We sell garden equipment through country stores and need a four-wheeled garden cart that one person pulls by hand.
Customers will move sacks, firewood, pots and clippings over lawns, paths and kerbs.

1. Volume is 30,000 a year, at a works cost of 65 euros or less.
2. It carries 175 kg spread evenly (seven 25 kg sacks), also when any one wheel hangs over a rut. The load space is at least 780 x 400 mm and 175 mm deep.
3. Rain drains out. Nothing thicker than 12 mm drops through the floor or sides.
4. Each side swings open by at least 90 degrees, and also comes off to leave a flat deck. This is done by gloved hand, with no more than 50 N on any catch.
5. A 150 N outward push at the middle of any side's top edge leaves no bend.
6. It passes a 550 mm gate with its wheels straight. The deck is no more than 400 mm above the ground.
7. It parks in a bay 1,250 mm long, with the pull handle staying up by itself.
8. It steers at least 40 degrees each way. Filled level with its sides, it does not tip at full steering on a 15 degree slope.
9. A steady pull with full load on level concrete is 75 N at most.
10. Two knocks must leave no bend: 800 N rearward through the centre of any wheel, and a 350 N tug on the handle at 35 degrees above level.
11. It uses the 4.10/3.50-4 tyre and tube that our dealers stock (4 inch rim seat, 256 mm outside diameter).
12. It weighs 22 kg or less empty, so that it can be lifted into a car.
13. It lives outdoors all year.
14. It ships knocked down. The buyer needs spanners of one size, and pliers.
15. The maker is a tube and sheet metal shop. Its presses take parts up to 400 mm long, and welders are its scarcest labour.

## Design

**What the loads come to**

I allow 24 kg for the cart, so the full weight is 199 kg. Half of it rests on each axle: 99.5 x 9.81 = 976 N. When one front wheel hangs over a rut, the other takes all of that at 209 mm from the centreline, which rocks the steering pivot with 976 x 0.209 = 204 N m.

The kerb knock of 800 N acts at axle height, outboard of the legs. With the legs 138 mm either side of centre, the nearer one takes up to 800 x 347 / 276 = 1,006 N.

The program's own loads leave a margin over the brief: 2,000 N on the floor for the 175 kg, and 400 N at the clevis for the 350 N tug.

**Main choices**

| Question | Taken | Set aside | Why it loses |
|---|---|---|---|
| Floor | Expanded mesh, 2 mm, 1.8 kg | Sheet, 1.5 mm, 4.0 kg | Holds water; 2.2 kg heavier |
| Bed | Welded frame of steel sections | One pressed pan | Far longer than the 400 mm press limit |
| Steering | Whole front axle on one kingpin | Two swivelling stub axles and a track rod | Wider footing, but more pivots to make and pay for |
| Sides | Hinged frames with pull-out pins | Frames on stakes in sockets | Lift off but do not swing open |
| Wheel bearings | Ball | Plain bushes | 83 N of pull against 75 N allowed |
| Drawbar | 25 mm square tube | 30 x 5 flat, laid flat | The tug bends it: 201 N x 342 mm / 125 mm³ = 550 MPa |

**A bed that drains**

Two long and two end rails of 25 x 30 x 2 angle make an 820 x 440 mm frame. Three 25 mm square tubes cross it. The mesh lies on these and under the rails' flanges, which cover its cut edges. Its openings pass an 8.6 mm ball at most. The side panels use the same mesh, 1 mm thick.

The long rails take the axles' bending. I estimate 270 MPa in them with 200 kg on three wheels, so they are S355.

**Turning without tipping**

The front wheels swing under the bed. The rails' lower edges are 315 mm up and the tyres' tops 256 mm, which leaves 59 mm and puts the deck at 345 mm.

As the axle turns, the footing narrows. At 45 degrees the bed's centre lies 163 mm inside the line between the wheels. The load's centre is 432 mm up, so the cart tips at atan(163/432) = 21 degrees. At 60 degrees of steering only 122 mm and 15.8 degrees remain. A bent lip on the pivot plate therefore stops the axle at 45 degrees.

**The pivot under the bed**

The kingpin is welded through a pressed channel and a plate below it, which together form a shallow box. It runs in two greased nylon bushes in a 30 mm square housing, 48 mm long. A 20 mm pin sees 204 N m / 785 mm³ = 260 MPa, so it needs S355. A 16 mm pin would see 507 MPa.

**Bolted axles and the kerb**

Each axle unit hangs on four M8 bolts, 28 mm ahead of and behind a cross member's centreline. A rear leg of 25 x 1.5 tube sees 1,006 N x 180 mm / 974 mm³ = 186 MPa. The bolts take about 3.3 kN each. That bends the 4 mm flats over 15.5 mm: 3,300 x 15.5 / 187 = 274 MPa, so the flats are S355. Each rear leg has its own flat, 70 mm long, which is all that this sum counts. One flat across both legs would weigh 0.5 kg more.

The axles are 16 x 3 tube, as solid bar would add 0.6 kg to the pair. A wheel that carries its whole end of the cart bends its axle 71 mm from the leg: 976 N x 71 mm / 341 mm³ = 203 MPa. With the kerb knock on top, the two loads make 1,262 N and 263 MPa, so the tube is S355.

**Wheels**

Rolling takes about 3% of the weight, or 59 N. Plain bushes would add 0.2 x 8/128 of the weight, another 24 N. Each rim is two pressed dishes bolted together, so the tyre and tube go on between them.

**Sides that lock one another**

Two spring-wire pins hinge each side. The end walls go up first, with their corner levers pointing up. Each long wall brings a notched keeper over the lever's arm and onto its shank. Half a turn down puts the arm outside the keeper, and both walls are held.

A 150 N push on a long wall's 15 x 1 top tube is held by levers 860 mm apart: 150 x 860 / 4 = 32 N m, or 138 MPa.

**A handle that stays up**

Parked, the handle leans back towards the cart and its weight makes 7.8 N x 117 mm = 0.9 N m. Two disc springs under the pivot nut press nylon washers on the pivot sleeve with about 1,200 N. At a friction of 0.2 they hold 2 x 1,200 x 0.2 x 5.6 mm = 2.7 N m. Lowered to level, the handle sinks to the ground.

**Materials and how each piece is made**

| Pieces | Material | Process | What it asks of the shape |
|---|---|---|---|
| Long rails | S355 angle | Saw, weld | Mitred ends |
| End rails, cross members, wall tubes, legs, beam, drawbar | S235 sections | Saw, weld | Three square tube sections in all; a vent in closed members |
| Bolt plates, leg plates | S355 flat, 80 x 4 | Pierce and crop | Stock width |
| Pivot support and plate | S235, 4 mm | Progressive die | Inside radius of one thickness |
| Keepers, lever brackets | S235, 3 mm | Progressive or blanking die | Rounded corners |
| Hinge knuckles | DC01, 2 mm | Curled in a die | 5 mm bore for a 4 mm pin |
| Clevis | S355MC, 4 mm | Progressive die | Inside radius of one thickness |
| Kingpin; axles | S355 bar; S355 tube, 16 x 3 | Turn, cross-drill | Ends turned only |
| Kingpin housing | S235 square bar | Saw; bore after welding | Bush seats true |
| Handle | S355 tube, 19 x 1.6 | CNC bend | One bend radius, 40 mm |
| Handle sleeve | S355 tube | Turn | Square ends |
| Levers; hinge pins | S235 rod; spring wire | Wire forming | Inside radius at least one diameter |
| Rim dishes | S355MC, 1.6 mm | Draw, trim, pierce | 4 mm bend radius at mid-thickness |
| Hubs, spacers, lever collars | S235 | Turn, saw, blank | Hub seats bored in one pass after welding |
| Lever tips | TPE | Mould | Open at one end |

Welded frames are powder coated, and the axles' open bores waxed; wheel metal, levers and hinge pins are zinc plated.

**Bought parts**

These are the mesh cut to size, tyre sets, flanged 16 x 35 x 11 bearings, nylon bushes and washers, disc springs, tube plugs and standard fasteners.

**Putting it together**

1. The maker welds and coats the frames, builds the wheels and fits the levers.
2. The buyer bolts the pivot box and rear axle under the bed.
3. The front axle goes up the kingpin, with washer and split pin.
4. Spacers, wheels, washers and split pins follow.
5. The walls are pinned on and latched.
6. The handle is bolted on. Its nut flattens the disc springs and is eased a third of a turn.

**Against the brief**

| Target | Verdict |
|---|---|
| Load space, 780 x 400 x 175 mm | Met: 788 x 408 x 177 mm |
| 175 kg, one wheel hanging | Kingpin holds by the sum above; long rails to be tested; floor mesh to be worked out between the cross members |
| Drainage, 12 mm | Met: 8.6 mm |
| Sides open 90 degrees, come off | Met: 109 degrees at the front with the handle lowered, 173 at the long walls, 180 at the rear; long walls open first. The hinge knuckles stand 5 mm above the bare deck, along its edges |
| 50 N by hand | To be tested; about 28 N estimated per pin |
| 150 N on a top edge | Met: 138 MPa of 235 |
| Gate, 550 mm; deck, 400 mm | Met: 496 mm; 345 mm |
| Parking bay, 1,250 mm; handle stays up | Met: 1,070 mm; friction to be tested |
| Steering 40 degrees | Met: 45, with the handle lowered and the long walls up or off |
| 15 degree slope | Met by sum: 21 degrees |
| Pull of 75 N | To be tested; 59 N by sum |
| Kerb, 800 N | Rear legs and flats hold by sum, as do the front legs: 1,006 N x 147 mm / 1,228 mm³ = 120 MPa. The steering beam, which the knock also twists, and the stop's lip must be calculated before release; long rails and the steering stop to be tested, since a wheel caught at full lock puts 2.5 kN on the lip |
| Tug, 350 N | Handle (153 MPa) and drawbar (71 MPa) hold by sum; the steering stop is to be tested with a sideways tug at full lock |
| Dealers' tyre | Met: 101.6 mm (4 inch) rim seat, 256 mm outside |
| 22 kg | Not shown yet: 21.6 kg bare by sum, which leaves 0.4 kg for paint and thick stock. Both are still to be added up; the first cart is to be weighed. The strong pivot, bolted flats and 2 mm floor leave room for no more. With 868 x 448 x 197 mm inside, solid axles and one flat across both rear legs it would weigh 23.9 kg. The smaller bed and walls save 1.2 kg, the tube axles 0.6 kg and the separate flats 0.5 kg |
| Outdoor life | To be tested |
| One spanner size, pliers | Met: 13 mm |
| 65 euros | Not costed; prices at 30,000 a year are needed before release; served by only three square tube sections, one mesh pattern, one axle for front and rear, and a single steering pivot |
| Presses, 400 mm; scarce welders | Met for the presses: longest pressed piece 150 mm; weld time not worked out |

Three weak spots remain. More than about 300 N on a 100 mm patch in the middle of a floor bay is likely to dent the mesh. High kerbs must be taken slowly, as the legs and long rails have no stays. A dropped long wall lies against the tyres, so the cart cannot be moved like that. All three stay open: the seller is still to be asked whether these limits suit the customers. If not, the floor needs closer cross members, the legs stays, and the long walls stops that hold them off the tyres. One more cross member alone weighs 0.46 kg, so weight must then be saved elsewhere to keep to 22 kg.

design.py (build123d, millimetres) builds the pieces and their assembly, and ends with product, the parts list, where each made piece names the folder of its shop programs. Its other words: bodies: what moves as one, the first standing still; joins: how the copies of a body hold; joints: a tree, each at 0 in the pose drawn; stops: copies that meet at the end of a range; rolls: how it runs on the floor; order: each copy with the way it comes from, and how far; show: about six seconds of the product at work; set: formed after fitting; along: threaded on before the wire is fixed; carries: the load of its use; yearly: how many are made in a year; spec: the ratings, loads, sizes and flows of such a product.

FILE: design.py
"""Steel mesh garden cart: four drop walls, a front axle that turns on a kingpin, a loop handle."""
from math import acos, atan2, degrees, hypot, radians, tan

from build123d import *
from build123d.topology import SkipClean


# Bed
LENGTH, WIDTH, BED_Z = 820, 440, 345
RAIL_W, RAIL_H, RAIL_T = 25, 30, 2
BOX, BOX_T, BOX_R = 25, 1.5, 3  # square tube of cross members and running gear
AXLE_X = 254
VENT_D = 4  # lets the air out of closed tubes while they are welded

# Mesh: flattened expanded steel, sheared through its bonds
PITCH_X, PITCH_Y, STRAND = 20, 12.5, 2
OPENING = 1 - STRAND * hypot(PITCH_X, PITCH_Y) / (PITCH_X * PITCH_Y)
DIAMOND = [(OPENING * PITCH_X * x / 2, OPENING * PITCH_Y * y / 2) for x, y in ((1, 0), (0, 1), (-1, 0), (0, -1))]
FLOOR_T, WALL_MESH_T = 2, 1
MESHES = {"Floor mesh": (800, 425, FLOOR_T), "Side mesh": (800, 162.5, WALL_MESH_T), "End mesh": (380, 162.5, WALL_MESH_T)}
MESH_Z = BED_Z - RAIL_T - FLOOR_T
UNDER_Z = MESH_Z - BOX

# Walls and hinges
WALL_GAP = 0.2  # room for the paint: a raised wall stands on its rail, which keeps it upright
WALL_Z, WALL_H, END_W = BED_Z + WALL_GAP, 175, 400
FRAME, FRAME_T, FRAME_R = 15, 1, 1.5
SIDE_HINGE, END_HINGE = 273, 105
KNUCKLE_L, KNUCKLE_T, KNUCKLE_BORE, KNUCKLE_GAP, LEAF, CURL = 32, 2, 5, 1, 13, 290
KNUCKLE_R = KNUCKLE_BORE / 2 + KNUCKLE_T
PIN_D, PIN_BEND, PIN_POINT, PIN_GRIP = 4, 8, 1, 0.15  # the two legs pinch the wall of the bed's knuckle
PIN_PATH = [(-50, 0, 0), (56, 0, 0), (30, 0, -31), (6, 0, -4.2), (-21, 0, -15), (-38, 0, -3.4), (-51, 0, -12)]

# Corner latches
EAR_R, LATCH_OUT, LATCH_Y, LATCH_T = 12, 20, 199, 3
LATCH_Z = WALL_Z + WALL_H - EAR_R
BRACKET_W, BRACKET_HOLE, PILOT_D = 24, 6.8, 3  # pilot hole
NOTCH, NOTCH_FLOOR, MOUTH, KEEPER_LAP = 8, -4.5, 16, 9  # the keeper's flared notch, and its lap on the post's inner face
BRACKET = (BRACKET_W, LATCH_T, LATCH_OUT, EAR_R, BRACKET_HOLE, PILOT_D)
KEEPER = [(-KEEPER_LAP, -EAR_R, 1.5), (LATCH_OUT + EAR_R, -EAR_R, EAR_R), (LATCH_OUT + EAR_R, EAR_R, 2),  # corners: x, y, radius
          (LATCH_OUT + MOUTH / 2, EAR_R, 2), (LATCH_OUT + NOTCH / 2, 1, 3), (LATCH_OUT + NOTCH / 2, NOTCH_FLOOR, 3.5),
          (LATCH_OUT - NOTCH / 2, NOTCH_FLOOR, 3.5), (LATCH_OUT - NOTCH / 2, 1, 3), (LATCH_OUT - MOUTH / 2, EAR_R, 2), (-KEEPER_LAP, EAR_R, 1.5)]
LEVER_D, LEVER_BEND, LEVER_SHANK, LEVER_THREAD = 6, 9, 34, 12  # M6
LEVER_OUT, LEVER_ARM, LEVER_END, LEVER_KINK = 15, 58, 30, 22
COLLAR_D, COLLAR_BORE, COLLAR_SINK, COLLAR_T, KEEPER_GAP = 14, 6.2, 9, 2.5, 0.5
WAVE_GAP = 0.6  # set by the lock nut; the wave washer in it is drawn flat
TIP_D, TIP_L, TIP_END = 9, 26, 1.5
TIP_BORE, BARB_D, BARB_H = 5.6, 7, 1.5  # the soft tip is stretched over a head on the rod's end

# Running gear
TYRE_R, TRACK, LEG_Y = 128, 418, 138
AXLE_D, AXLE_L, JOURNAL_D, JOURNAL_L, AXLE_HOLE = 16, 470, 15.94, 73, 16.2  # journals: a slip fit in the bearings' 16 mm bores
AXLE_BORE = 10  # the axles are tube
DRAW_Z, HANDLE_X = 275, -611
PLATE_L, PLATE_W, PLATE_T, FRONT_PLATE_Y = 70, 80, 4, 55  # flats under the cross members, to which the axle units are bolted
BOLT_X, BOLT_L, M8_HOLE = 28, 25, 9  # on each flat one M8 bolt stands ahead of the member and one behind it
PLATE_Z = UNDER_Z - PLATE_T
BEAM_L, BEAM_T = 2 * LEG_Y + BOX, 2  # the steering beam and its legs have a thicker wall
LEG_FOOT = TYRE_R - 20
REAR_LEG_L, FRONT_LEG_L = PLATE_Z - PLATE_T - LEG_FOOT, DRAW_Z + BOX / 2 - LEG_FOOT
SPLIT_D, END_PLAY = 4, 1.2  # hole for ISO 1234 split pins
WASHERS = {6: (6.4, 12, 1.6), 8: (8.4, 16, 1.6), 16: (17, 30, 3)}  # ISO 7089: bore, outside, thickness
LARGE_WASHER = (24, 8.4, 2)  # ISO 7093 M8: outside, bore, thickness

# Steering pivot: the kingpin is welded through both plates of a box under the bed, and runs in two bushes in the beam's middle
HOUSING, HOUSING_L, HOUSING_BORE = 30, 48, 23  # square bar
BUSH_D, BUSH_BORE, BUSH_L, FLANGE_D, FLANGE_T = 23.04, 20.15, 16.5, 30, 1.5  # flanged bush 20 x 23 x 16.5, greased
HOUSING_Z = DRAW_Z + HOUSING / 2
PIVOT_Z = HOUSING_Z + FLANGE_T + PLATE_T
SUPPORT_W, SUPPORT_L, SUPPORT_H = 100, 150, PLATE_Z - PIVOT_Z
LIP_X, LIP_W, LIP_H = 56, 76, 24  # the pivot plate's rear edge is bent down, and stops the beam at full lock
LOCK = round(degrees(acos(BOX / 2 / hypot(LIP_X, LIP_W / 2)) - atan2(LIP_W / 2, LIP_X)), 1)  # about 45 degrees each way
KING_D, KING_HOLE, KING_PROUD, KING_LEAD, SPIGOT_L = 20, 20.2, 3, 1, 13  # a 16 mm spigot takes washer and split pin
KING_SHOULDER = KING_PROUD + SUPPORT_H + PLATE_T + HOUSING_L + 2 * FLANGE_T + END_PLAY
KING_L, KING_SPLIT = KING_SHOULDER + SPIGOT_L, KING_SHOULDER + WASHERS[16][2] + SPLIT_D / 2

# Handle
CLEVIS_W, CLEVIS_T, CLEVIS_R, CLEVIS_L, CLEVIS_HOLE = 48, 4, 15, 35, 8.5
CLEVIS = (CLEVIS_W, CLEVIS_T, CLEVIS_L, CLEVIS_R, CLEVIS_HOLE, VENT_D)
DRAWBAR_L = -HANDLE_X - CLEVIS_L - AXLE_X - HOUSING / 2
HANDLE_D, HANDLE_T, HANDLE_BEND, HEEL = 19, 1.6, 40, 18
FOOT_L, FOOT_LEAN, SHAFT_L, SHAFT_LEAN = 147, -2.5, 438, 20.5
LOOP_H, LOOP_FLARE, LOOP_GAP = 188, 35, 32
SLEEVE_D, SLEEVE_T, SLEEVE_HOLE = 14, 2.8, 14.2  # it turns on the bolt's plain shank, between two nylon washers
SLEEVE_L = CLEVIS_W - 2 * CLEVIS_T - 2 * WASHERS[8][2]
EAR_SPLAY = 0.3  # degrees that the clevis's ears stand open, until the lock nut draws them onto the washers
DISC_D, DISC_BORE, DISC_T, DISC_FREE, DISC_H = 23, 8.2, 1, 1.7, 1.2  # DIN 2093 disc springs under the nut, 1200 N as fitted
HANDLE_BOLT_L, HANDLE_THREAD = 65, 22  # ISO 4014 M8

# Wheels
SEAT_R, RIM_T, RIM_BEND, RIM_HALF, RIM_R, RIM_LIP = 50.8, 1.6, 4, 26, 65, 6.5  # 4 inch rim seat
RIM_BOSS, RIM_BOLTS, M6_HOLE = 4, PolarLocations(35, 4, start_angle=45).locations, 6.6
RIM_LINE = [(18, RIM_BOSS + RIM_T / 2), (23, RIM_BOSS + RIM_T / 2), (27.5, RIM_T / 2), (42, RIM_T / 2), (SEAT_R - RIM_T / 2, 5.8),
            (SEAT_R - RIM_T / 2, RIM_HALF + RIM_T / 2), (60, RIM_HALF + RIM_T / 2), (RIM_R + 1, RIM_HALF + RIM_LIP + 1)]
VALVE_R, VALVE_HOLE, VALVE_CORNER, VALVE_H, VALVE_ANGLES = 43, 10, 4, 26, (248, 70, 12, 160)
VALVE_THREAD, VALVE_PITCH, CAP_L = 7.7, 0.794, 11  # 8V1 car valve
HUB_D, HUB_T, HUB_L, HUB_OUT, HUB_BREAK, HUB_HOLE, HUB_SEAT = 38, 2, 50, 11, 0.4, 38.3, 34.97  # seat: N7 for 35 mm flanged bearings, bored after welding
BEARING_D, BEARING_W, RACE_D, RACE_OUT = 35, 11, 22, 2  # flanged wheel bearing 16 x 35 x 11
SPACER_D, SPACER_T = 22, 2.5
SPACER_L = TRACK / 2 + HUB_OUT - HUB_L - RACE_OUT - BEAM_L / 2
AXLE_SPLIT = HUB_OUT + RACE_OUT + WASHERS[16][2] + END_PLAY + SPLIT_D / 2
TYRE_W, TREAD_DEPTH, TREAD_BLOCKS, GROOVE = 77, 4, 40, 2.5
TREAD_ROWS, BLOCK_SHARE = (-45, -26, -16, -5.5, 5.5, 16, 26, 45), 0.72
SIDEWALL_R, RIB_R, SHOULDER_R = 92, 96, 104
CARCASS, TUBE_T, STEM_D = 4, 1, 6  # tyre wall, inner tube and valve stem
BEAD = [(SEAT_R, 0), (SEAT_R, RIM_HALF - 3), (SEAT_R + 3, RIM_HALF), (60.5, RIM_HALF), (RIM_R + 1.5, RIM_HALF + RIM_LIP)]
CAVITY = [(SEAT_R, 0), (SEAT_R, RIM_HALF - 7), (RIM_R + 1.5, RIM_HALF - 1)]

UP = (Align.CENTER, Align.CENTER, Align.MIN)
DOWN = (Align.CENTER, Align.CENTER, Align.MAX)


# ---- Shapes that several pieces share

def angle_rail(length):
    with BuildPart() as rail:
        with BuildSketch(Plane.YZ):
            Rectangle(RAIL_W, RAIL_T, align=Align.MIN)
            Rectangle(RAIL_T, RAIL_H, align=Align.MIN)
        extrude(amount=length / 2, both=True)
        with BuildSketch():
            Trapezoid(length, RAIL_W, 45, align=(Align.CENTER, Align.MIN))
        extrude(amount=RAIL_H, mode=Mode.INTERSECT)
    return rail.part


def square_tube(size, wall, corner, length, ends=(90, 90), holes=()):
    """Along x, its long side down. holes: (x, diameter, walls), drilled up from that side."""
    with BuildPart() as tube:
        with BuildSketch(Plane.YZ):
            RectangleRounded(size, size, corner)
            RectangleRounded(size - 2 * wall, size - 2 * wall, corner - wall, mode=Mode.SUBTRACT)
        extrude(amount=length / 2, both=True)
        with BuildSketch(Plane.XZ):
            Trapezoid(length, size, *ends)
        extrude(amount=size, both=True, mode=Mode.INTERSECT)
        for x, d, walls in holes:
            with Locations((x, 0, -size / 2)):
                Cylinder(d / 2, walls * size / 2, align=UP, mode=Mode.SUBTRACT)
    return tube.part


def ring(outside, bore, height):
    with BuildPart() as part:
        Cylinder(outside / 2, height, align=UP)
        Hole(bore / 2)
    return part.part


def channel(width, depth, t, length, holes=()):
    """Its back on z = 0, its flanges up at +-y. holes: (x, y, diameter)."""
    with BuildPart() as part:
        with BuildSketch(Plane.YZ):
            with Locations((0, depth)):
                RectangleRounded(width, 2 * depth, 2 * t)
                RectangleRounded(width - 2 * t, 2 * depth - 2 * t, t, mode=Mode.SUBTRACT)
            Rectangle(width, depth, align=(Align.CENTER, Align.MIN), mode=Mode.INTERSECT)
        extrude(amount=length / 2, both=True)
        for x, y, d in holes:
            with Locations((x, y)):
                Hole(d / 2)
    return part.part


def bolt_holes(*xs):
    return [(x, s * BOLT_X, M8_HOLE) for x in xs for s in (-1, 1)]


def flat_bar(length, holes):
    with BuildPart() as part:
        Box(length, PLATE_W, PLATE_T, align=UP)
        for x, y, d in holes:
            with Locations((x, y)):
                Hole(d / 2)
    return part.part


def fork(width, t, reach, radius, hole, pilot):
    blank = channel(width, reach + radius, t, 2 * radius)
    with BuildPart() as part:
        add(blank)
        with BuildSketch(Plane.XZ):
            SlotCenterToCenter(2 * reach, 2 * radius, rotation=90)
            with Locations((0, reach)):
                Circle(hole / 2, mode=Mode.SUBTRACT)
        extrude(amount=width, both=True, mode=Mode.INTERSECT)
        Hole(pilot / 2)  # pilot hole for the die
    return part.part


def bent(points, radius, d, wall=0):
    with BuildPart() as part:
        with BuildLine() as path:
            FilletPolyline(*points, radius=radius)
        with BuildSketch(Plane(points[0], z_dir=Vector(points[1]) - Vector(points[0]))):
            Circle(d / 2)
            if wall:
                Circle(d / 2 - wall, mode=Mode.SUBTRACT)
        sweep(path=path.wire())
    return part.part


def united(first, *others):
    """Solids that meet face to face, as one."""
    with SkipClean():
        return first.fuse(*others, glue=True)


def mesh(length, width, t):
    """A strip one diamond wide, repeated."""
    columns, rows = round(length / PITCH_X), round(2 * width / PITCH_Y)
    with BuildPart() as strip:
        with BuildSketch():
            Rectangle(PITCH_X, width, align=Align.MIN)
            with Locations([(i * PITCH_X / 2, j * PITCH_Y / 2) for i in range(3) for j in range(i % 2, rows + 1, 2)]):
                Polygon(*DIAMOND, mode=Mode.SUBTRACT)
        extrude(amount=t)
    return united(*[Pos(i * PITCH_X - length / 2, -width / 2) * strip.part for i in range(columns)])


# ---- Bed

def make_long_rail():
    return angle_rail(LENGTH)


def make_end_rail():
    return angle_rail(WIDTH)


MEMBER = (BOX, BOX_T, BOX_R, WIDTH - 2 * RAIL_T, (90, 90), [(0, VENT_D, 1)])
BOLT_PLATE = (PLATE_L, bolt_holes(0))


def make_cross_member():
    return square_tube(*MEMBER)


def make_bolt_plate():
    return flat_bar(*BOLT_PLATE)


def make_floor_mesh():
    return mesh(*MESHES["Floor mesh"])


# ---- Walls

SIDE_TUBE, END_TUBE, POST = ((FRAME, FRAME_T, FRAME_R, length, (45, 45)) for length in (LENGTH, END_W, WALL_H))
UPRIGHT = (FRAME, FRAME_T, FRAME_R, WALL_H - 2 * FRAME)


def make_side_tube():
    return square_tube(*SIDE_TUBE)


def make_end_tube():
    return square_tube(*END_TUBE)


def make_post():
    return square_tube(*POST)


def make_upright():
    return square_tube(*UPRIGHT)


def make_side_mesh():
    return mesh(*MESHES["Side mesh"])


def make_end_mesh():
    return mesh(*MESHES["End mesh"])


def make_knuckle():
    with BuildPart() as knuckle:
        with BuildSketch():
            with Locations((0, KNUCKLE_BORE / 2)):
                Rectangle(KNUCKLE_L, KNUCKLE_T, align=(Align.CENTER, Align.MIN))
        section = knuckle.pending_faces[0]
        revolve(axis=Axis.X.reverse(), revolution_arc=CURL)
        extrude(section, amount=LEAF, dir=(0, 0, 1))
    return knuckle.part


def make_hinge_pin():
    wire = bent(PIN_PATH, PIN_BEND, PIN_D)
    with BuildPart() as pin:
        add(wire)
        chamfer(pin.faces().filter_by(GeomType.PLANE).edges(), PIN_POINT)
    return pin.part


# ---- Latches: the lever's shank lies in the keeper's notch, and its arm hangs outside the keeper

def make_keeper():
    with BuildPart() as keeper:
        with BuildSketch() as outline:
            Polygon(*[(x, y) for x, y, _ in KEEPER], align=None)
            for x, y, radius in KEEPER:
                fillet(outline.vertices().sort_by_distance((x, y))[0], radius)
        extrude(amount=LATCH_T)
    return keeper.part


def make_lever_bracket():
    return fork(*BRACKET)


def lever_path(hand):
    kink = Vector(0, -LEVER_OUT, -LEVER_ARM)
    return [Vector(0, LEVER_SHANK, 0), Vector(0, -LEVER_OUT, 0), kink, kink + Vector(0, 0, -LEVER_END).rotate(Axis.Y, -hand * LEVER_KINK)]


def lever_end(hand):
    return Pos(lever_path(hand)[-1]) * Rot(0, -hand * LEVER_KINK, 0)


def lever(hand):
    rod = bent(lever_path(hand), LEVER_BEND, LEVER_D)
    with BuildPart() as part:
        add(rod)
        with Locations(lever_end(hand)):
            Cylinder(BARB_D / 2, BARB_H, align=UP)
    return part.part


def make_left_lever():
    return lever(1)


def make_right_lever():
    return lever(-1)


def make_collar():
    with BuildPart() as collar:
        Cylinder(COLLAR_D / 2, COLLAR_T, align=UP)
        with Locations((0, 0, COLLAR_T)):
            CounterSinkHole(COLLAR_BORE / 2, COLLAR_SINK / 2, counter_sink_angle=90)  # takes the weld, dressed flush
    return collar.part


def make_lever_tip():
    with BuildPart() as tip:
        with Locations((0, 0, -TIP_END)):
            Cylinder(TIP_D / 2, TIP_L, align=UP)
        fillet(tip.edges().sort_by(Axis.Z)[0], 2)
        Cylinder(TIP_BORE / 2, TIP_L, align=UP, mode=Mode.SUBTRACT)
    return tip.part


# ---- Running gear

BEAM = (BOX, BEAM_T, BOX_R, (BEAM_L - HOUSING) / 2, (90, 45))  # one on each side of the housing
FRONT_LEG = (BOX, BEAM_T, BOX_R, FRONT_LEG_L, (90, 45), [(TYRE_R - LEG_FOOT - FRONT_LEG_L / 2, AXLE_HOLE, 2)])
REAR_LEG = (BOX, BOX_T, BOX_R, REAR_LEG_L, (90, 90), [(TYRE_R - LEG_FOOT - REAR_LEG_L / 2, AXLE_HOLE, 2)])
DRAWBAR = (BOX, BOX_T, BOX_R, DRAWBAR_L)
SUPPORT = (SUPPORT_W, SUPPORT_H, PLATE_T, SUPPORT_L, [(0, 0, KING_HOLE), *bolt_holes(-FRONT_PLATE_Y, FRONT_PLATE_Y)])
PIVOT_PLATE = (2 * (LIP_X + PLATE_T), LIP_H, PLATE_T, LIP_W, [(0, 0, KING_HOLE)])  # a channel that lacks its front flange


def make_steering_beam():
    return square_tube(*BEAM)


def make_front_leg():
    return square_tube(*FRONT_LEG)


def make_rear_leg():
    return square_tube(*REAR_LEG)


def make_drawbar():
    return square_tube(*DRAWBAR)


def make_leg_plate():
    return flat_bar(*BOLT_PLATE)


def make_pivot_support():
    return channel(*SUPPORT)


def make_kingpin():
    with BuildPart() as pin:
        for d, length in ((KING_D, KING_SHOULDER), (AXLE_D, KING_L)):
            Cylinder(d / 2, length, align=DOWN)
            chamfer(pin.edges().sort_by(Axis.Z)[0], KING_LEAD)
        with Locations(Pos(0, 0, -KING_SPLIT) * Rot(0, 90, 0)):
            Hole(SPLIT_D / 2)
    return pin.part


def make_pivot_plate():
    blank = channel(*PIVOT_PLATE)
    with BuildPart() as plate:
        add(blank)
        split(bisect_by=Plane.XZ.offset(LIP_X - PLATE_T), keep=Keep.BOTTOM)
    return plate.part


def make_kingpin_housing():
    with BuildPart() as housing:
        Box(HOUSING, HOUSING, HOUSING_L, align=DOWN)
        Hole(HOUSING_BORE / 2)
    return housing.part


def make_axle():
    with BuildPart() as axle:
        Cylinder(JOURNAL_D / 2, AXLE_L)
        chamfer(axle.edges().filter_by(GeomType.CIRCLE), 1)
        Cylinder(AXLE_D / 2, AXLE_L - 2 * JOURNAL_L)
        with Locations(*[Pos(0, 0, s * (TRACK / 2 + AXLE_SPLIT)) * Rot(90, 0, 0) for s in (-1, 1)]):
            Hole(SPLIT_D / 2)
        Hole(AXLE_BORE / 2)
    return axle.part


def make_spacer():
    return ring(SPACER_D, SPACER_D - 2 * SPACER_T, SPACER_L)


# ---- Handle

def make_clevis():
    return fork(*CLEVIS)


def handle_path():
    """From the heel under the pivot, up the shaft and round the loop."""
    foot, shaft = (Vector(0, 0, 1).rotate(Axis.Y, lean) for lean in (FOOT_LEAN, SHAFT_LEAN))
    left, right = (shaft + Vector(0, s * tan(radians(LOOP_FLARE)), 0) for s in (1, -1))
    neck = foot * FOOT_L + shaft * SHAFT_L
    return [-foot * HEEL, foot * FOOT_L, neck, neck + left * LOOP_H, neck + right * LOOP_H, neck + right * LOOP_GAP]


def make_handle():
    tube = bent(handle_path(), HANDLE_BEND, HANDLE_D, HANDLE_T)
    with BuildPart() as handle:
        add(tube)
        Cylinder(SLEEVE_HOLE / 2, 2 * HANDLE_D, rotation=(90, 0, 0), mode=Mode.SUBTRACT)
    return handle.part


def make_sleeve():
    return ring(SLEEVE_D, SLEEVE_D - 2 * SLEEVE_T, SLEEVE_L)


# ---- Wheels: z points outward from the middle plane, x toward the valve

def make_rim_dish():
    with BuildPart() as dish:
        with BuildSketch(Plane.XZ):
            with BuildLine():
                FilletPolyline(*RIM_LINE, radius=RIM_BEND)
            trace(line_width=RIM_T)
        revolve(axis=Axis.Z)
        Cylinder(RIM_R, RIM_HALF + RIM_LIP, align=UP, mode=Mode.INTERSECT)
        Hole(HUB_HOLE / 2)
        with Locations(RIM_BOLTS):
            Hole(M6_HOLE / 2)
        with BuildSketch():
            with Locations((VALVE_R, 0)):
                RectangleRounded(VALVE_HOLE, VALVE_HOLE, VALVE_CORNER)
        extrude(amount=RIM_HALF, mode=Mode.SUBTRACT)
    return dish.part


def make_hub():
    with BuildPart() as hub:
        Cylinder(HUB_D / 2, HUB_L, align=DOWN)
        Hole(HUB_SEAT / 2)
        chamfer(hub.edges().filter_by(GeomType.CIRCLE), HUB_BREAK)
    return hub.part

# ---- Bought parts

def casing(inset, start):
    """The tyre's section, so far under the tread, from the points at the rim outward."""
    shoulder = (TYRE_R - 13 - 0.8 * inset, TYRE_W / 2 - 6 - 0.5 * inset)
    with BuildSketch() as section:
        with BuildLine():
            Polyline(*start)
            ThreePointArc(start[-1], (SIDEWALL_R, TYRE_W / 2 - max(inset - TREAD_DEPTH, 0)), shoulder)
            ThreePointArc(shoulder, (TYRE_R - 3 - inset, 17), (TYRE_R - inset, 0))
            mirror(about=Plane.XZ)
        make_face()
    return section.sketch


def make_tyre():
    crown, carcass, cavity = casing(0, BEAD), casing(TREAD_DEPTH, BEAD), casing(TREAD_DEPTH + CARCASS, CAVITY)
    with BuildPart() as tyre:
        with BuildSketch(Plane.XZ):
            add(carcass)
            with Locations((RIB_R, TYRE_W / 2 - 0.5), (RIB_R, 0.5 - TYRE_W / 2)):
                Circle(1.2)  # kerb rib on the sidewall
            add(cavity, mode=Mode.SUBTRACT)
        revolve(axis=Axis.Z)
        blocks = []
        for row, (low, high) in enumerate(zip(TREAD_ROWS, TREAD_ROWS[1:])):
            with BuildSketch(Plane.XZ, mode=Mode.PRIVATE) as section:
                with Locations((SHOULDER_R, low + GROOVE / 2)):
                    Rectangle(TYRE_R, high - low - GROOVE, align=Align.MIN)
                add(crown, mode=Mode.INTERSECT)
                add(carcass, mode=Mode.SUBTRACT)
            block = revolve(section.face().rotate(Axis.X, 90), Axis.Z, BLOCK_SHARE * 360 / TREAD_BLOCKS, mode=Mode.PRIVATE)
            blocks += [Rot(0, 0, (i + row % 2 / 2 + 0.1) * 360 / TREAD_BLOCKS) * block for i in range(TREAD_BLOCKS)]
    return united(tyre.part, *blocks)


def make_inner_tube():
    well = [(VALVE_R + 3.1, 0), (VALVE_R + 3.1, 2.3), (SEAT_R, 5.2)]
    outside = casing(TREAD_DEPTH + CARCASS, well + CAVITY[1:])
    with BuildPart() as tube:
        with BuildSketch(Plane.XZ):
            add(outside)
            offset(amount=-TUBE_T, mode=Mode.SUBTRACT)
        revolve(axis=Axis.Z)
    return tube.part


def make_valve():
    # Its foot runs out to the inner tube; the elbow is drawn square
    with BuildPart() as valve:
        with Locations((0, 0, VALVE_H)):
            Cylinder(STEM_D / 2, VALVE_H + STEM_D / 2, align=DOWN)
            Cylinder(VALVE_THREAD / 2, CAP_L - 2, align=UP)
        Cylinder(2, 3.3, rotation=(0, 90, 0), align=UP)
    return valve.part


def make_valve_cap():
    with BuildPart() as cap:
        Cylinder(VALVE_THREAD / 2 + 0.9, CAP_L, align=UP)
        fillet(cap.edges().sort_by(Axis.Z)[-1], 1.5)
        Cylinder(VALVE_THREAD / 2, CAP_L - 2, align=UP, mode=Mode.SUBTRACT)
    return cap.part


def make_outer_ring():
    with BuildPart() as race:
        Cylinder(BEARING_D / 2, BEARING_W - 1, align=DOWN)
        Cylinder(BEARING_D / 2 + 1.5, 1, align=UP)
        Hole(RACE_D / 2)
    return race.part


def make_inner_ring():
    return ring(RACE_D, AXLE_D, BEARING_W - 1 + RACE_OUT)


def make_bolt(d, length):
    flats, head = {6: (10, 4), 8: (13, 5.3)}[d]
    with BuildPart() as bolt:
        with BuildSketch():
            RegularPolygon(flats / 2, 6, major_radius=False)
        extrude(amount=head)
        Cylinder(d / 2, length, align=DOWN)
    return bolt.part


def make_lock_nut(d):
    flats, body, height = {6: (10, 5.2, 7), 8: (13, 6.8, 9.2)}[d]
    with BuildPart() as nut:
        with BuildSketch():
            RegularPolygon(flats / 2, 6, major_radius=False)
        extrude(amount=body)
        with Locations((0, 0, body)):
            Cone(0.47 * flats, 0.4 * flats, height - body, align=UP)
        Hole(d / 2)
    return nut.part


def make_washer(d, t=None):
    bore, outside, thickness = WASHERS[d]
    return ring(outside, bore, t or thickness)


def make_disc_spring():
    with BuildPart() as disc:
        with BuildSketch(Plane.XZ):
            Polygon((DISC_BORE / 2, 0), (DISC_D / 2, DISC_H - DISC_T), (DISC_D / 2, DISC_H), (DISC_BORE / 2, DISC_T), align=None)
        revolve(axis=Axis.Z)
    return disc.part


def make_kingpin_bush():
    with BuildPart() as bush:
        Cylinder(BUSH_D / 2, BUSH_L - FLANGE_T, align=DOWN)
        Cylinder(FLANGE_D / 2, FLANGE_T, align=UP)
        Hole(BUSH_BORE / 2)
    return bush.part


def make_split_pin():
    """Along y through a 16 mm shaft, its legs spread."""
    with BuildPart() as pin:
        with BuildSketch():
            with Locations((0, 12)):
                Circle(3.7)
                Circle(2, mode=Mode.SUBTRACT)
            Polygon((1.5, 9.5), (-1.5, 9.5), (-1.5, -8.3), (-5, -14), (-3.7, -14.8), (0, -9), (3.7, -14.8), (5, -14), (1.5, -8.3), align=None)
        extrude(amount=1.2, both=True)
    return pin.part


def make_plug():
    with BuildPart() as plug:
        Cylinder(HANDLE_D / 2, 3, align=UP)
        fillet(plug.edges().sort_by(Axis.Z)[-1], 1.5)
        Cylinder(HANDLE_D / 2 - HANDLE_T - 1, 9, align=DOWN)
        with Locations(*[(0, 0, -z) for z in (3, 5.5, 8)]):
            Cylinder(HANDLE_D / 2 - HANDLE_T + 0.02, 1)  # ribs, 0.4 higher before the tube bends them back
    return plug.part


# ---- Places. In a wall's frame x runs along it, y inward and z up from its lower outer edge.

BOTH = (-1, 1)
TURNS = [Rot(0, 0, 0), Rot(0, 0, 180)]
SIDES = [turn * Pos(0, -WIDTH / 2, WALL_Z) for turn in TURNS]  # near, far
ENDS = [turn * Rot(0, 0, -90) * Pos(0, -LENGTH / 2, WALL_Z) for turn in TURNS]  # front, rear
WALLS = [(place, LENGTH, SIDE_HINGE) for place in SIDES] + [(place, END_W, END_HINGE) for place in ENDS]
HINGES = [(place * Pos(s * x, -KNUCKLE_R, 0), s) for place, _, x in WALLS for s in BOTH]
RUNS = [Pos(0, FRAME / 2, FRAME / 2), Pos(0, FRAME / 2, WALL_H - FRAME / 2) * Rot(180, 0, 0)]
PANEL = Pos(0, FRAME, WALL_H / 2) * Rot(-90, 0, 0)
CORNERS = [(-1, -1), (1, 1), (-1, 1), (1, -1)]  # the first two take left levers
LATCHES = [(Pos(x * (LENGTH / 2 + LATCH_OUT), y * LATCH_Y, LATCH_Z) * Rot(0, 0, 90 + 90 * y), x * y) for x, y in CORNERS]
HUBS = [Pos(x * AXLE_X, y * TRACK / 2, TYRE_R) * Rot(-90 * y, 0, 0) for x in BOTH for y in BOTH]
WHEELS = [hub * Rot(0, 0, angle) for hub, angle in zip(HUBS, VALVE_ANGLES)]
FLIP, ACROSS = Rot(180, 0, 0), Rot(0, 0, 90)
SEATS = [Pos(0, 0, HUB_OUT), Pos(0, 0, HUB_OUT - HUB_L) * FLIP]
WHEEL_BOLTS = [wheel * place for wheel in WHEELS for place in RIM_BOLTS]
PLATES = [Pos(x * AXLE_X, s * y, PLATE_Z) * ACROSS for x, y in ((-1, FRONT_PLATE_Y), (1, LEG_Y)) for s in BOTH]
BED_BOLTS = [place * Pos(x, y) for place in PLATES for x, y, _ in bolt_holes(0)]
KING = Pos(-AXLE_X, 0, PLATE_Z + KING_PROUD)
BUSHES = [Pos(-AXLE_X, 0, HOUSING_Z), Pos(-AXLE_X, 0, HOUSING_Z - HOUSING_L) * FLIP]
PIVOT = Pos(HANDLE_X, 0, DRAW_Z) * Rot(90, 0, 0)
DISCS = PIVOT * Pos(0, 0, CLEVIS_W / 2 + LARGE_WASHER[2])
HANDLE_NUT = DISCS * Pos(0, 0, 2 * DISC_H)
HANDLE_ENDS = [Pos(HANDLE_X, 0, DRAW_Z) * Plane(end, z_dir=end - corner).location for end, corner in (handle_path()[:2], handle_path()[:-3:-1])]


def copies(piece, places):
    return [piece.moved(place) for place in places]


if __name__ == "__main__":
    knuckle, washer_8, washer_16, nut_6, nut_8 = make_knuckle(), make_washer(8), make_washer(16), make_lock_nut(6), make_lock_nut(8)
    shift = (KNUCKLE_L + KNUCKLE_GAP) / 2
    assembly = Compound(children=[
        *copies(make_long_rail(), [p * Pos(0, 0, BED_Z - WALL_Z) * Rot(0, 180, 0) for p in SIDES]),  # Long rail
        *copies(make_end_rail(), [p * Pos(0, 0, BED_Z - WALL_Z) * Rot(0, 180, 0) for p in ENDS]),  # End rail
        Pos(0, 0, MESH_Z) * make_floor_mesh(),  # Floor mesh-1
        *copies(make_cross_member(), [Pos(x, 0, MESH_Z - BOX / 2) * ACROSS for x in (-AXLE_X, 0, AXLE_X)]),  # Cross member
        *copies(make_bolt_plate(), PLATES),  # Bolt plate
        *copies(knuckle, [p * Pos(s * shift, 0, 0) * Rot(0, 180, 0) for p, s in HINGES]),  # Knuckle
        *copies(knuckle, [p * Pos(-s * shift, 0, 0) for p, s in HINGES]),  # Knuckle
        *copies(make_hinge_pin(), [p * Pos(0, 0, (PIN_D - KNUCKLE_BORE) / 2 - PIN_GRIP) * Rot(0, 0, 90 - 90 * s) for p, s in HINGES]),  # Hinge pin
        *copies(make_side_tube(), [p * run for p in SIDES for run in RUNS]),  # Side tube
        *copies(make_end_tube(), [p * run for p in ENDS for run in RUNS]),  # End tube
        *copies(make_post(), [p * Pos(s * (length - FRAME) / 2, FRAME / 2, WALL_H / 2) * Rot(0, -90 * s, 0) for p, length, _ in WALLS for s in BOTH]),  # Post
        *copies(make_upright(), [p * Pos(0, FRAME / 2, WALL_H / 2) * Rot(0, 90, 0) for p in SIDES]),  # Upright
        *copies(make_side_mesh(), [p * PANEL for p in SIDES]),  # Side mesh
        *copies(make_end_mesh(), [p * PANEL for p in ENDS]),  # End mesh
        *copies(make_keeper(), [Pos(x * LENGTH / 2, y * (LATCH_Y + COLLAR_T + KEEPER_GAP + LATCH_T / 2), LATCH_Z) * Rot(0, 0, 90 - 90 * x) * Rot(90, 0, 0) * Pos(0, 0, -LATCH_T / 2) for x, y in CORNERS]),  # Keeper
        *copies(make_lever_bracket(), [Pos(x * LENGTH / 2, y * (LATCH_Y - BRACKET_W / 2), LATCH_Z) * Rot(0, 90 * x, 0) for x, y in CORNERS]),  # Lever bracket
        *copies(make_left_lever(), [p for p, _ in LATCHES[:2]]),  # Left lever
        *copies(make_right_lever(), [p for p, _ in LATCHES[2:]]),  # Right lever
        *copies(make_collar(), [p * Rot(90, 0, 0) for p, _ in LATCHES]),  # Collar
        *copies(make_lever_tip(), [p * lever_end(hand) for p, hand in LATCHES]),  # Lever tip
        *copies(make_washer(6, 0.5), [p * Pos(0, BRACKET_W, 0) * Rot(-90, 0, 0) for p, _ in LATCHES]),  # Wave washer
        *copies(nut_6, [p * Pos(0, BRACKET_W + WAVE_GAP, 0) * Rot(-90, 0, 0) for p, _ in LATCHES]),  # Lever nut
        Pos(-AXLE_X, 0, PLATE_Z) * ACROSS * FLIP * make_pivot_support(),  # Pivot support-1
        KING * make_kingpin(),  # Kingpin-1
        Pos(-AXLE_X, 0, PIVOT_Z) * ACROSS * FLIP * make_pivot_plate(),  # Pivot plate-1
        BUSHES[0] * make_kingpin_housing(),  # Kingpin housing-1
        *copies(make_kingpin_bush(), BUSHES),  # Kingpin bush
        *copies(make_steering_beam(), [Pos(-AXLE_X, s * (BEAM_L + HOUSING) / 4, DRAW_Z) * Rot(0, 0, 90 * s) * FLIP for s in BOTH]),  # Steering beam
        *copies(make_front_leg(), [Pos(-AXLE_X, s * LEG_Y, LEG_FOOT + FRONT_LEG_L / 2) * Rot(0, 0, -90 * s) * Rot(180, 90, 0) for s in BOTH]),  # Front leg
        Pos(-AXLE_X - (HOUSING + DRAWBAR_L) / 2, 0, DRAW_Z) * make_drawbar(),  # Drawbar-1
        Pos(HANDLE_X + CLEVIS_L, 0, DRAW_Z) * Rot(0, -90, 0) * make_clevis(),  # Clevis-1
        *copies(make_leg_plate(), [p * FLIP for p in PLATES[2:]]),  # Leg plate
        *copies(make_rear_leg(), [Pos(AXLE_X, s * LEG_Y, LEG_FOOT + REAR_LEG_L / 2) * ACROSS * Rot(180, 90, 0) for s in BOTH]),  # Rear leg
        *copies(make_axle(), [Pos(s * AXLE_X, 0, TYRE_R) * Rot(90, 0, 0) for s in BOTH]),  # Axle
        *copies(make_bolt(8, BOLT_L), [p * FLIP * Pos(0, 0, PLATE_T + WASHERS[8][2]) for p in BED_BOLTS]),  # Bed bolt
        *copies(washer_8, [p * FLIP * Pos(0, 0, PLATE_T) for p in BED_BOLTS]),  # Washer M8
        *copies(nut_8, [p * Pos(0, 0, PLATE_T) for p in BED_BOLTS] + [HANDLE_NUT]),  # Nut M8
        *copies(make_washer(8), [PIVOT * side * Pos(0, 0, SLEEVE_L / 2) for side in (Pos(), FLIP)]),  # Nylon washer
        PIVOT * Pos(0, 0, CLEVIS_W / 2) * ring(*LARGE_WASHER),  # Large washer-1
        *copies(make_disc_spring(), [DISCS, HANDLE_NUT * FLIP]),  # Disc spring
        PIVOT * FLIP * Pos(0, 0, CLEVIS_W / 2) * make_bolt(8, HANDLE_BOLT_L),  # Handle bolt-1
        Pos(HANDLE_X, 0, DRAW_Z) * make_handle(),  # Handle-1
        PIVOT * Pos(0, 0, -SLEEVE_L / 2) * make_sleeve(),  # Sleeve-1
        *copies(make_plug(), HANDLE_ENDS),  # Plug
        *copies(make_rim_dish(), [p * side for p in WHEELS for side in (FLIP, Pos())]),  # Rim dish
        *copies(make_hub(), [p * SEATS[0] for p in WHEELS]),  # Hub
        *copies(make_outer_ring(), [p * seat for p in WHEELS for seat in SEATS]),  # Bearing outer ring
        *copies(make_inner_ring(), [p * seat * Pos(0, 0, 1 - BEARING_W) for p in WHEELS for seat in SEATS]),  # Bearing inner ring
        *copies(make_tyre(), WHEELS),  # Tyre
        *copies(make_inner_tube(), WHEELS),  # Inner tube
        *copies(make_valve(), [p * Pos(VALVE_R, 0, 0) for p in WHEELS]),  # Valve
        *copies(make_valve_cap(), [p * Pos(VALVE_R, 0, VALVE_H) for p in WHEELS]),  # Valve cap
        *copies(make_bolt(6, 12), [p * Pos(0, 0, RIM_T) for p in WHEEL_BOLTS]),  # Rim bolt
        *copies(nut_6, [p * FLIP * Pos(0, 0, RIM_T) for p in WHEEL_BOLTS]),  # Rim nut
        *copies(make_spacer(), [p * SEATS[1] * Pos(0, 0, RACE_OUT) for p in HUBS]),  # Spacer
        *copies(washer_16, [p * SEATS[0] * Pos(0, 0, RACE_OUT) for p in HUBS] + [KING * Pos(0, 0, -KING_SHOULDER) * FLIP]),  # Washer M16
        *copies(make_split_pin(), [p * Pos(0, 0, AXLE_SPLIT) * TURNS[i % 2] for i, p in enumerate(HUBS)] + [KING * Pos(0, 0, -KING_SPLIT) * ACROSS]),  # Split pin
    ])

# ---- The product

GREEN, BLACK, ZINC = "#1f4f41 paint", "black paint", "zinc steel"
TYRE_SET, BEARING = "tyre 4.10/3.50-4, 4 ply, with inner tube and bent valve", "flanged ball bearing 16 x 35 x 11"
WALL_NAMES = ["near wall", "far wall", "front wall", "rear wall"]
WHEEL_NAMES = ["front near wheel", "front far wheel", "rear near wheel", "rear far wheel"]


def made(material, finish, *names, **more):
    return {name: {"folder": name.lower().replace(" ", "_"), "material": material, "finish": finish, **more} for name in names}


def of(name, *numbers):
    return [f"{name}-{n}" for n in numbers]


def nth(name, i, count=1):
    """The copies that belong to the i-th wall, latch or wheel."""
    return of(name, *range(i * count + 1, (i + 1) * count + 1))


def put(names, way, travel, **more):
    return {"put": names, "from": list(way), "travel": travel, **more}


def group(name, first, *steps):
    return {"group": name, "steps": [{"put": first}, *steps]}


def way(place, x, y, z):
    return [round(v, 6) for v in (place * Pos(x, y, z)).position - place.position]


def hinge(name, on, place, axis, **more):
    return {"name": name, "type": "hinge", "on": on, "moves": name, "at": list(place.position), "axis": way(place, *axis), **more}


def welds(these, those):
    return [[a, b, "weld"] for a in these for b in those]


X, Y, Z, MINUS_X, MINUS_Y, MINUS_Z = (1, 0, 0), (0, 1, 0), (0, 0, 1), (-1, 0, 0), (0, -1, 0), (0, 0, -1)
LEVERS = of("Left lever", 1, 2) + of("Right lever", 1, 2)
RAILS, MEMBERS = of("Long rail", 1, 2) + of("End rail", 1, 2), of("Cross member", 1, 2, 3)
BEAMS, FRONT_LEGS, REAR_LEGS, KING_BUSHES, NYLONS, DISC_SPRINGS, PLUGS = (
    of(name, 1, 2) for name in ("Steering beam", "Front leg", "Rear leg", "Kingpin bush", "Nylon washer", "Disc spring", "Plug"))
FLOOR = ["Floor mesh-1"]
bodies = {"bed": RAILS,
          "steering": ["Kingpin housing-1", *KING_BUSHES, *BEAMS, *FRONT_LEGS, "Axle-1", "Drawbar-1", "Clevis-1", "Handle bolt-1", *NYLONS, "Large washer-1",
                       *DISC_SPRINGS, "Nut M8-9", *nth("Spacer", 0, 2), *nth("Washer M16", 0, 2), *nth("Split pin", 0, 2), *nth("Bearing inner ring", 0, 4)],
          "handle": ["Handle-1", "Sleeve-1", *PLUGS]}

# MIG welds, on two faces of the wall tubes; the meshes are welded at their bonds, and coated with their frames.
# The axles are welded on the legs' inboard faces only, so that the spacers seat. The kingpin is welded on the upper faces only.
joins = [*welds(RAILS[:2], RAILS[2:] + MEMBERS), *welds(FLOOR, RAILS + MEMBERS),
         *welds(MEMBERS[:1], nth("Bolt plate", 0, 2)), *welds(MEMBERS[2:], nth("Bolt plate", 1, 2)),
         *welds(["Kingpin-1"], ["Pivot support-1", "Pivot plate-1"]), ["Pivot plate-1", "Pivot support-1", "weld"],
         *welds(["Kingpin housing-1"], ["Drawbar-1", *BEAMS]), *[[beam, leg, "weld"] for beam, leg in zip(BEAMS, FRONT_LEGS)], ["Drawbar-1", "Clevis-1", "weld"],
         *welds(["Axle-1"], FRONT_LEGS), *welds(["Axle-2"], REAR_LEGS), *[[plate, leg, "weld"] for plate, leg in zip(of("Leg plate", 1, 2), REAR_LEGS)], ["Sleeve-1", "Handle-1", "weld"],
         *[[bush, "Kingpin housing-1", "press"] for bush in KING_BUSHES], *[[plug, "Handle-1", "press"] for plug in PLUGS]]

# The handle swings from the ground to the front wall. Its nut flattens the disc springs and is then eased a third of a turn;
HANDLE_LOW, HANDLE_RANGE = -60, [-126.5, 27.6]
LEVER_RANGE, LEVER_UP, WALL_LEAN, WALL_DROP = [-3, 231.6], 180, -0.6, (173.15, 173.15, 109.5, 180)
joints = [hinge("steering", "bed", KING, Z, range=[-LOCK, LOCK], after={"handle": HANDLE_LOW}),
          hinge("handle", "steering", PIVOT, MINUS_Z, range=HANDLE_RANGE, holds_by=[NYLONS[0], "Sleeve-1"])]
stops = [{"joint": "steering", "at": at, "between": [beam, "Pivot plate-1"]} for at, beam in zip((LOCK, -LOCK), BEAMS)]
stops.append({"joint": "handle", "at": HANDLE_RANGE[1], "between": ["Handle-1", "End tube-2"]})

order = [group("front member", MEMBERS[:1], put(nth("Bolt plate", 0, 2), MINUS_Z, 20)),
         group("rear member", MEMBERS[2:], put(nth("Bolt plate", 1, 2), MINUS_Z, 20)),
         group("bed", RAILS[:1], put(RAILS[2:3], MINUS_X, 40), put(RAILS[3:], X, 40), put(RAILS[1:2], Y, 40), put(FLOOR, MINUS_Z, 40),
               *[put([member], MINUS_Z, 40) for member in ("@front member", MEMBERS[1], "@rear member")],
               *[put(nth("Knuckle", i, 2), way(place, *MINUS_Y), 20) for i, (place, _, _) in enumerate(WALLS)]),
         {"put": ["@bed"]},
         group("pivot", ["Kingpin-1"], put(["Pivot plate-1"], Z, 60), put(["Pivot support-1"], Z, 40)), put(["@pivot"], MINUS_Z, 40),
         group("rear axle", ["Axle-2"], put(REAR_LEGS[:1], MINUS_Y, 120), put(REAR_LEGS[1:], Y, 120), put(of("Leg plate", 1, 2), Z, 20)), put(["@rear axle"], MINUS_Z, 40),
         put(of("Nut M8", 1, 3, 5, 7), X, 30), put(of("Nut M8", 2, 4, 6, 8), MINUS_X, 30),
         put(nth("Washer M8", 0, 8), MINUS_Z, 30), put(nth("Bed bolt", 0, 8), MINUS_Z, 40),
         group("front axle", ["Kingpin housing-1"], put(BEAMS[:1], MINUS_Y, 20), put(BEAMS[1:], Y, 20), put(FRONT_LEGS, MINUS_Z, 40), put(["Axle-1"], Y, AXLE_L),
               put(["Drawbar-1"], MINUS_X, 30), put(["Clevis-1"], MINUS_X, 30), put(KING_BUSHES[:1], Z, 20), put(KING_BUSHES[1:], MINUS_Z, 20)),
         put(["@front axle"], MINUS_Z, 80), put(["Washer M16-5"], MINUS_Z, 20), put(["Split pin-5"], MINUS_X, 40)]

for i, (name, place) in enumerate(zip(WHEEL_NAMES, WHEELS)):
    out, inward = way(place, *Z), way(place, *MINUS_Z)
    (inner, outer), races, rings = nth("Rim dish", i, 2), nth("Bearing outer ring", i, 2), nth("Bearing inner ring", i, 2)
    hub, bolts, nuts = nth("Hub", i), nth("Rim bolt", i, 4), nth("Rim nut", i, 4)
    tyre = [f"{piece}-{i + 1}" for piece in ("Tyre", "Inner tube", "Valve", "Valve cap")]
    bodies[name] = [inner, outer, *hub, *races, *tyre, *bolts, *nuts]
    joins += welds(hub, [inner]) + [[race, *hub, "press"] for race in races] + [[*tyre[1:3], "glue"]]  # the valve is vulcanised into the tube
    joints.append(hinge(name, "steering" if i < 2 else "bed", Pos(place.position), Y))
    order += [group(name, hub, put([inner], inward, 50), put(tyre, out, 90), put([outer], out, 50), put(bolts, out, 40), put(nuts, inward, 40),
                    put([races[0], rings[0]], out, 20), put([races[1], rings[1]], inward, 20)),
              put(nth("Spacer", i), out, 90), put([f"@{name}"], out, 90), put(nth("Washer M16", i), out, 30), put(nth("Split pin", i), Z, 26)]

for i, name in enumerate(WALL_NAMES):
    place, is_side = WALLS[i][0], i < 2
    corners = [k for k, corner in enumerate(CORNERS) if corner[is_side] == BOTH[i % 2]]
    tubes, panel = nth("Side tube" if is_side else "End tube", i % 2, 2), nth("Side mesh" if is_side else "End mesh", i % 2)
    posts, knuckles, pins = nth("Post", i, 2), nth("Knuckle", 4 + i, 2), nth("Hinge pin", i, 2)
    fittings = [f"{'Keeper' if is_side else 'Lever bracket'}-{k + 1}" for k in corners]
    upright = nth("Upright", i) if is_side else []
    bodies[name] = tubes + posts + upright + panel + knuckles + fittings
    joins += welds(tubes, posts + upright) + welds(panel, tubes + posts + upright) + welds(tubes[:1], knuckles) + welds(RAILS[i:i + 1], nth("Knuckle", i, 2))
    joins += [[pin, knuckle, "clamp"] for pin, knuckle in zip(pins, nth("Knuckle", i, 2))]
    steps = [put(posts + upright, Z, 20), put(tubes[1:], Z, 20), put(panel, way(place, *Y), 20), put(knuckles, way(place, *MINUS_Y), 20),
             put(fittings, way(place, *(Y if is_side else MINUS_Y)), 40)]
    for k, fitting in zip(corners, fittings):
        latch, hand = LATCHES[k]
        post = posts[(place.inverse() * latch).position.X > 0]
        joins += welds([fitting], [post])
        if not is_side:
            body, (collar, tip, wave, nut) = f"lever {k + 1}", (f"{piece}-{k + 1}" for piece in ("Collar", "Lever tip", "Wave washer", "Lever nut"))
            bodies[body] = [LEVERS[k], collar, tip, wave, nut]
            joins += [[collar, LEVERS[k], "weld"], [tip, LEVERS[k], "press"]]
            joints.append(hinge(body, name, latch, (0, hand, 0), range=LEVER_RANGE, holds_by=[wave, fitting]))
            order.append(group(body, [LEVERS[k]], put([collar], way(latch, *Y), 40), put([tip], way(latch * lever_end(hand), *MINUS_Z), 30)))
            steps += [put([f"@{body}"], way(latch, *MINUS_Y), 40), put([wave], way(latch, *Y), 15), put([nut], way(latch, *Y), 15)]
    # The levers free a long wall; its keepers then leave the levers' shanks, which frees the end walls
    first = {f"lever {k + 1}": LEVER_UP for k in corners} if is_side else {"near wall": 90, "far wall": 90}
    first |= {"handle": HANDLE_RANGE[0]} if name == "front wall" else {}
    # A wall is held by the latches at both its ends, of which one is named
    joints.append(hinge(name, "bed", place * Pos(0, -KNUCKLE_R, 0), X, range=[0 if is_side else WALL_LEAN, WALL_DROP[i]], after=first,
                        holds_by=[f"Keeper-{corners[0] + 1}", LEVERS[corners[0]]]))
    # A dropped long wall rests with its top tube on the tyres
    stops.append({"joint": name, "at": WALL_DROP[i], "between": [tubes[1], f"Tyre-{i + 3}"]} if is_side else
                 {"joint": name, "at": WALL_LEAN, "between": [tubes[0], RAILS[i]]})
    order += [group(name, tubes[:1], *steps), put([f"@{name}"], Z, WALL_H), *[put([pin], way(place, s, 0, 0), 90) for pin, s in zip(pins, BOTH)]]

order += [group("handle", ["Handle-1"], put(["Sleeve-1"], Y, 45), *[put([plug], way(end, *Z), 12) for plug, end in zip(PLUGS, HANDLE_ENDS)]),
          put(["@handle"], MINUS_X, 40), put(NYLONS, MINUS_X, 30), put(["Handle bolt-1"], Y, 70),
          *[put([piece], MINUS_Y, 20) for piece in ("Large washer-1", *DISC_SPRINGS, "Nut M8-9")]]

product = {
    "name": "Steel mesh garden cart",
    "yearly": 30000,
    "pieces": {
        **made("mild steel S235", GREEN, "End rail", "Cross member", "Side tube", "End tube", "Post", "Upright", "Keeper", "Lever bracket"),
        **made("structural steel S355", GREEN, "Long rail", "Bolt plate"),
        **made("steel DC01", GREEN, "Knuckle"),
        **made("mild steel S235", BLACK, "Pivot support", "Pivot plate", "Kingpin housing", "Steering beam", "Front leg", "Drawbar", "Rear leg"),
        **made("structural steel S355", BLACK, "Axle", "Kingpin", "Leg plate", "Handle", "Sleeve"),
        **made("structural steel S355", BLACK, "Clevis"),  # S355MC, the cold-forming grade
        **made("mild steel S235", ZINC, "Left lever", "Right lever", "Collar", "Hub", "Spacer"),
        **made("structural steel S355", ZINC, "Rim dish"),  # S355MC, the cold-forming grade
        **made("spring steel", ZINC, "Hinge pin", flexible=True),
        **made("TPE", "black plastic", "Lever tip"),
        **{name: {"bought": f"flattened expanded steel {PITCH_X} x {PITCH_Y}, strand {STRAND} x {t}, sheared to {length} x {width}", "material": "mild steel S235", "finish": GREEN}
           for name, (length, width, t) in MESHES.items()},
        "Kingpin bush": {"bought": "flanged nylon bush 20 x 23 x 16.5", "material": "PA6", "finish": "black plastic"},
        "Disc spring": {"bought": f"disc spring DIN 2093 {DISC_D} x {DISC_BORE} x {DISC_T}, free height {DISC_FREE}", "material": "spring steel", "finish": ZINC},
        "Washer M8": {"bought": "ISO7089 M8"}, "Washer M16": {"bought": "ISO7089 M16"}, "Wave washer": {"bought": "DIN137 M6"},
        "Nylon washer": {"bought": "NYLON M8", "finish": "black plastic"},
        "Large washer": {"bought": "large washer ISO 7093 M8", "material": "mild steel S235", "finish": ZINC},
        "Nut M8": {"bought": "ISO7040 M8"}, "Lever nut": {"bought": "ISO7040 M6"}, "Rim nut": {"bought": "ISO7040 M6"},
        "Bed bolt": {"bought": f"ISO4017 M8x{BOLT_L}"}, "Rim bolt": {"bought": "ISO4017 M6x12"},
        "Handle bolt": {"bought": f"hexagon bolt ISO 4014 M8 x {HANDLE_BOLT_L}, 8.8", "material": "bolt steel 23MnB4", "finish": ZINC,
                        "threads": [{"male": True, "d": 8, "pitch": 1.25, "from": [0, 0, HANDLE_THREAD - HANDLE_BOLT_L], "to": [0, 0, -HANDLE_BOLT_L]}]},
        "Split pin": {"bought": "split pin ISO 1234 4 x 25", "material": "mild steel S235", "finish": ZINC, "set": True},
        "Plug": {"bought": "ribbed tube plug 19 x 1.6", "material": "LDPE", "finish": "black plastic", "grams": 2},
        "Bearing outer ring": {"bought": BEARING, "material": "bearing steel 100Cr6", "finish": ZINC, "grams": 28},
        "Bearing inner ring": {"bought": BEARING, "material": "bearing steel 100Cr6", "finish": ZINC, "grams": 14},
        "Tyre": {"bought": TYRE_SET, "material": "rubber NR", "finish": "black rubber", "grams": 650},
        "Inner tube": {"bought": TYRE_SET, "material": "rubber", "finish": "black rubber", "grams": 120},
        "Valve": {"bought": TYRE_SET, "material": "brass C360", "finish": "brass",
                  "threads": [{"male": True, "d": VALVE_THREAD, "pitch": VALVE_PITCH, "from": [0, 0, VALVE_H], "to": [0, 0, VALVE_H + CAP_L - 2]}]},
        "Valve cap": {"bought": TYRE_SET, "material": "PP", "finish": "black plastic",
                      "threads": [{"male": False, "d": VALVE_THREAD, "pitch": VALVE_PITCH, "from": [0, 0, 0], "to": [0, 0, CAP_L - 2]}]},
    },
    "bodies": bodies, "joins": joins, "joints": joints, "stops": stops, "order": order,
    "rolls": {"along": MINUS_X, "wheels": [[name, f"Tyre-{i + 1}"] for i, name in enumerate(WHEEL_NAMES)]},
    "carries": [{"on": FLOOR, "newtons": 2000}],
    "spec": {"loads": [{"on": "Clevis-1", "newtons": 400, "way": way(Rot(0, 35, 0), *MINUS_X), "at": list(PIVOT.position)}]},
    "show": [{"move": {"handle": -65}, "seconds": 0.8}, {"move": {"roll": 500}, "seconds": 1.6},
             {"move": {"steering": 45}, "seconds": 0.7}, {"move": {"steering": 0}, "seconds": 0.6},
             {"move": {f"lever {k + 1}": LEVER_UP for k in range(4)}, "seconds": 0.7},
             {"move": {"near wall": WALL_DROP[0], "far wall": WALL_DROP[1]}, "seconds": 1.1}, {"move": {"rear wall": 175}, "seconds": 0.9}],
}
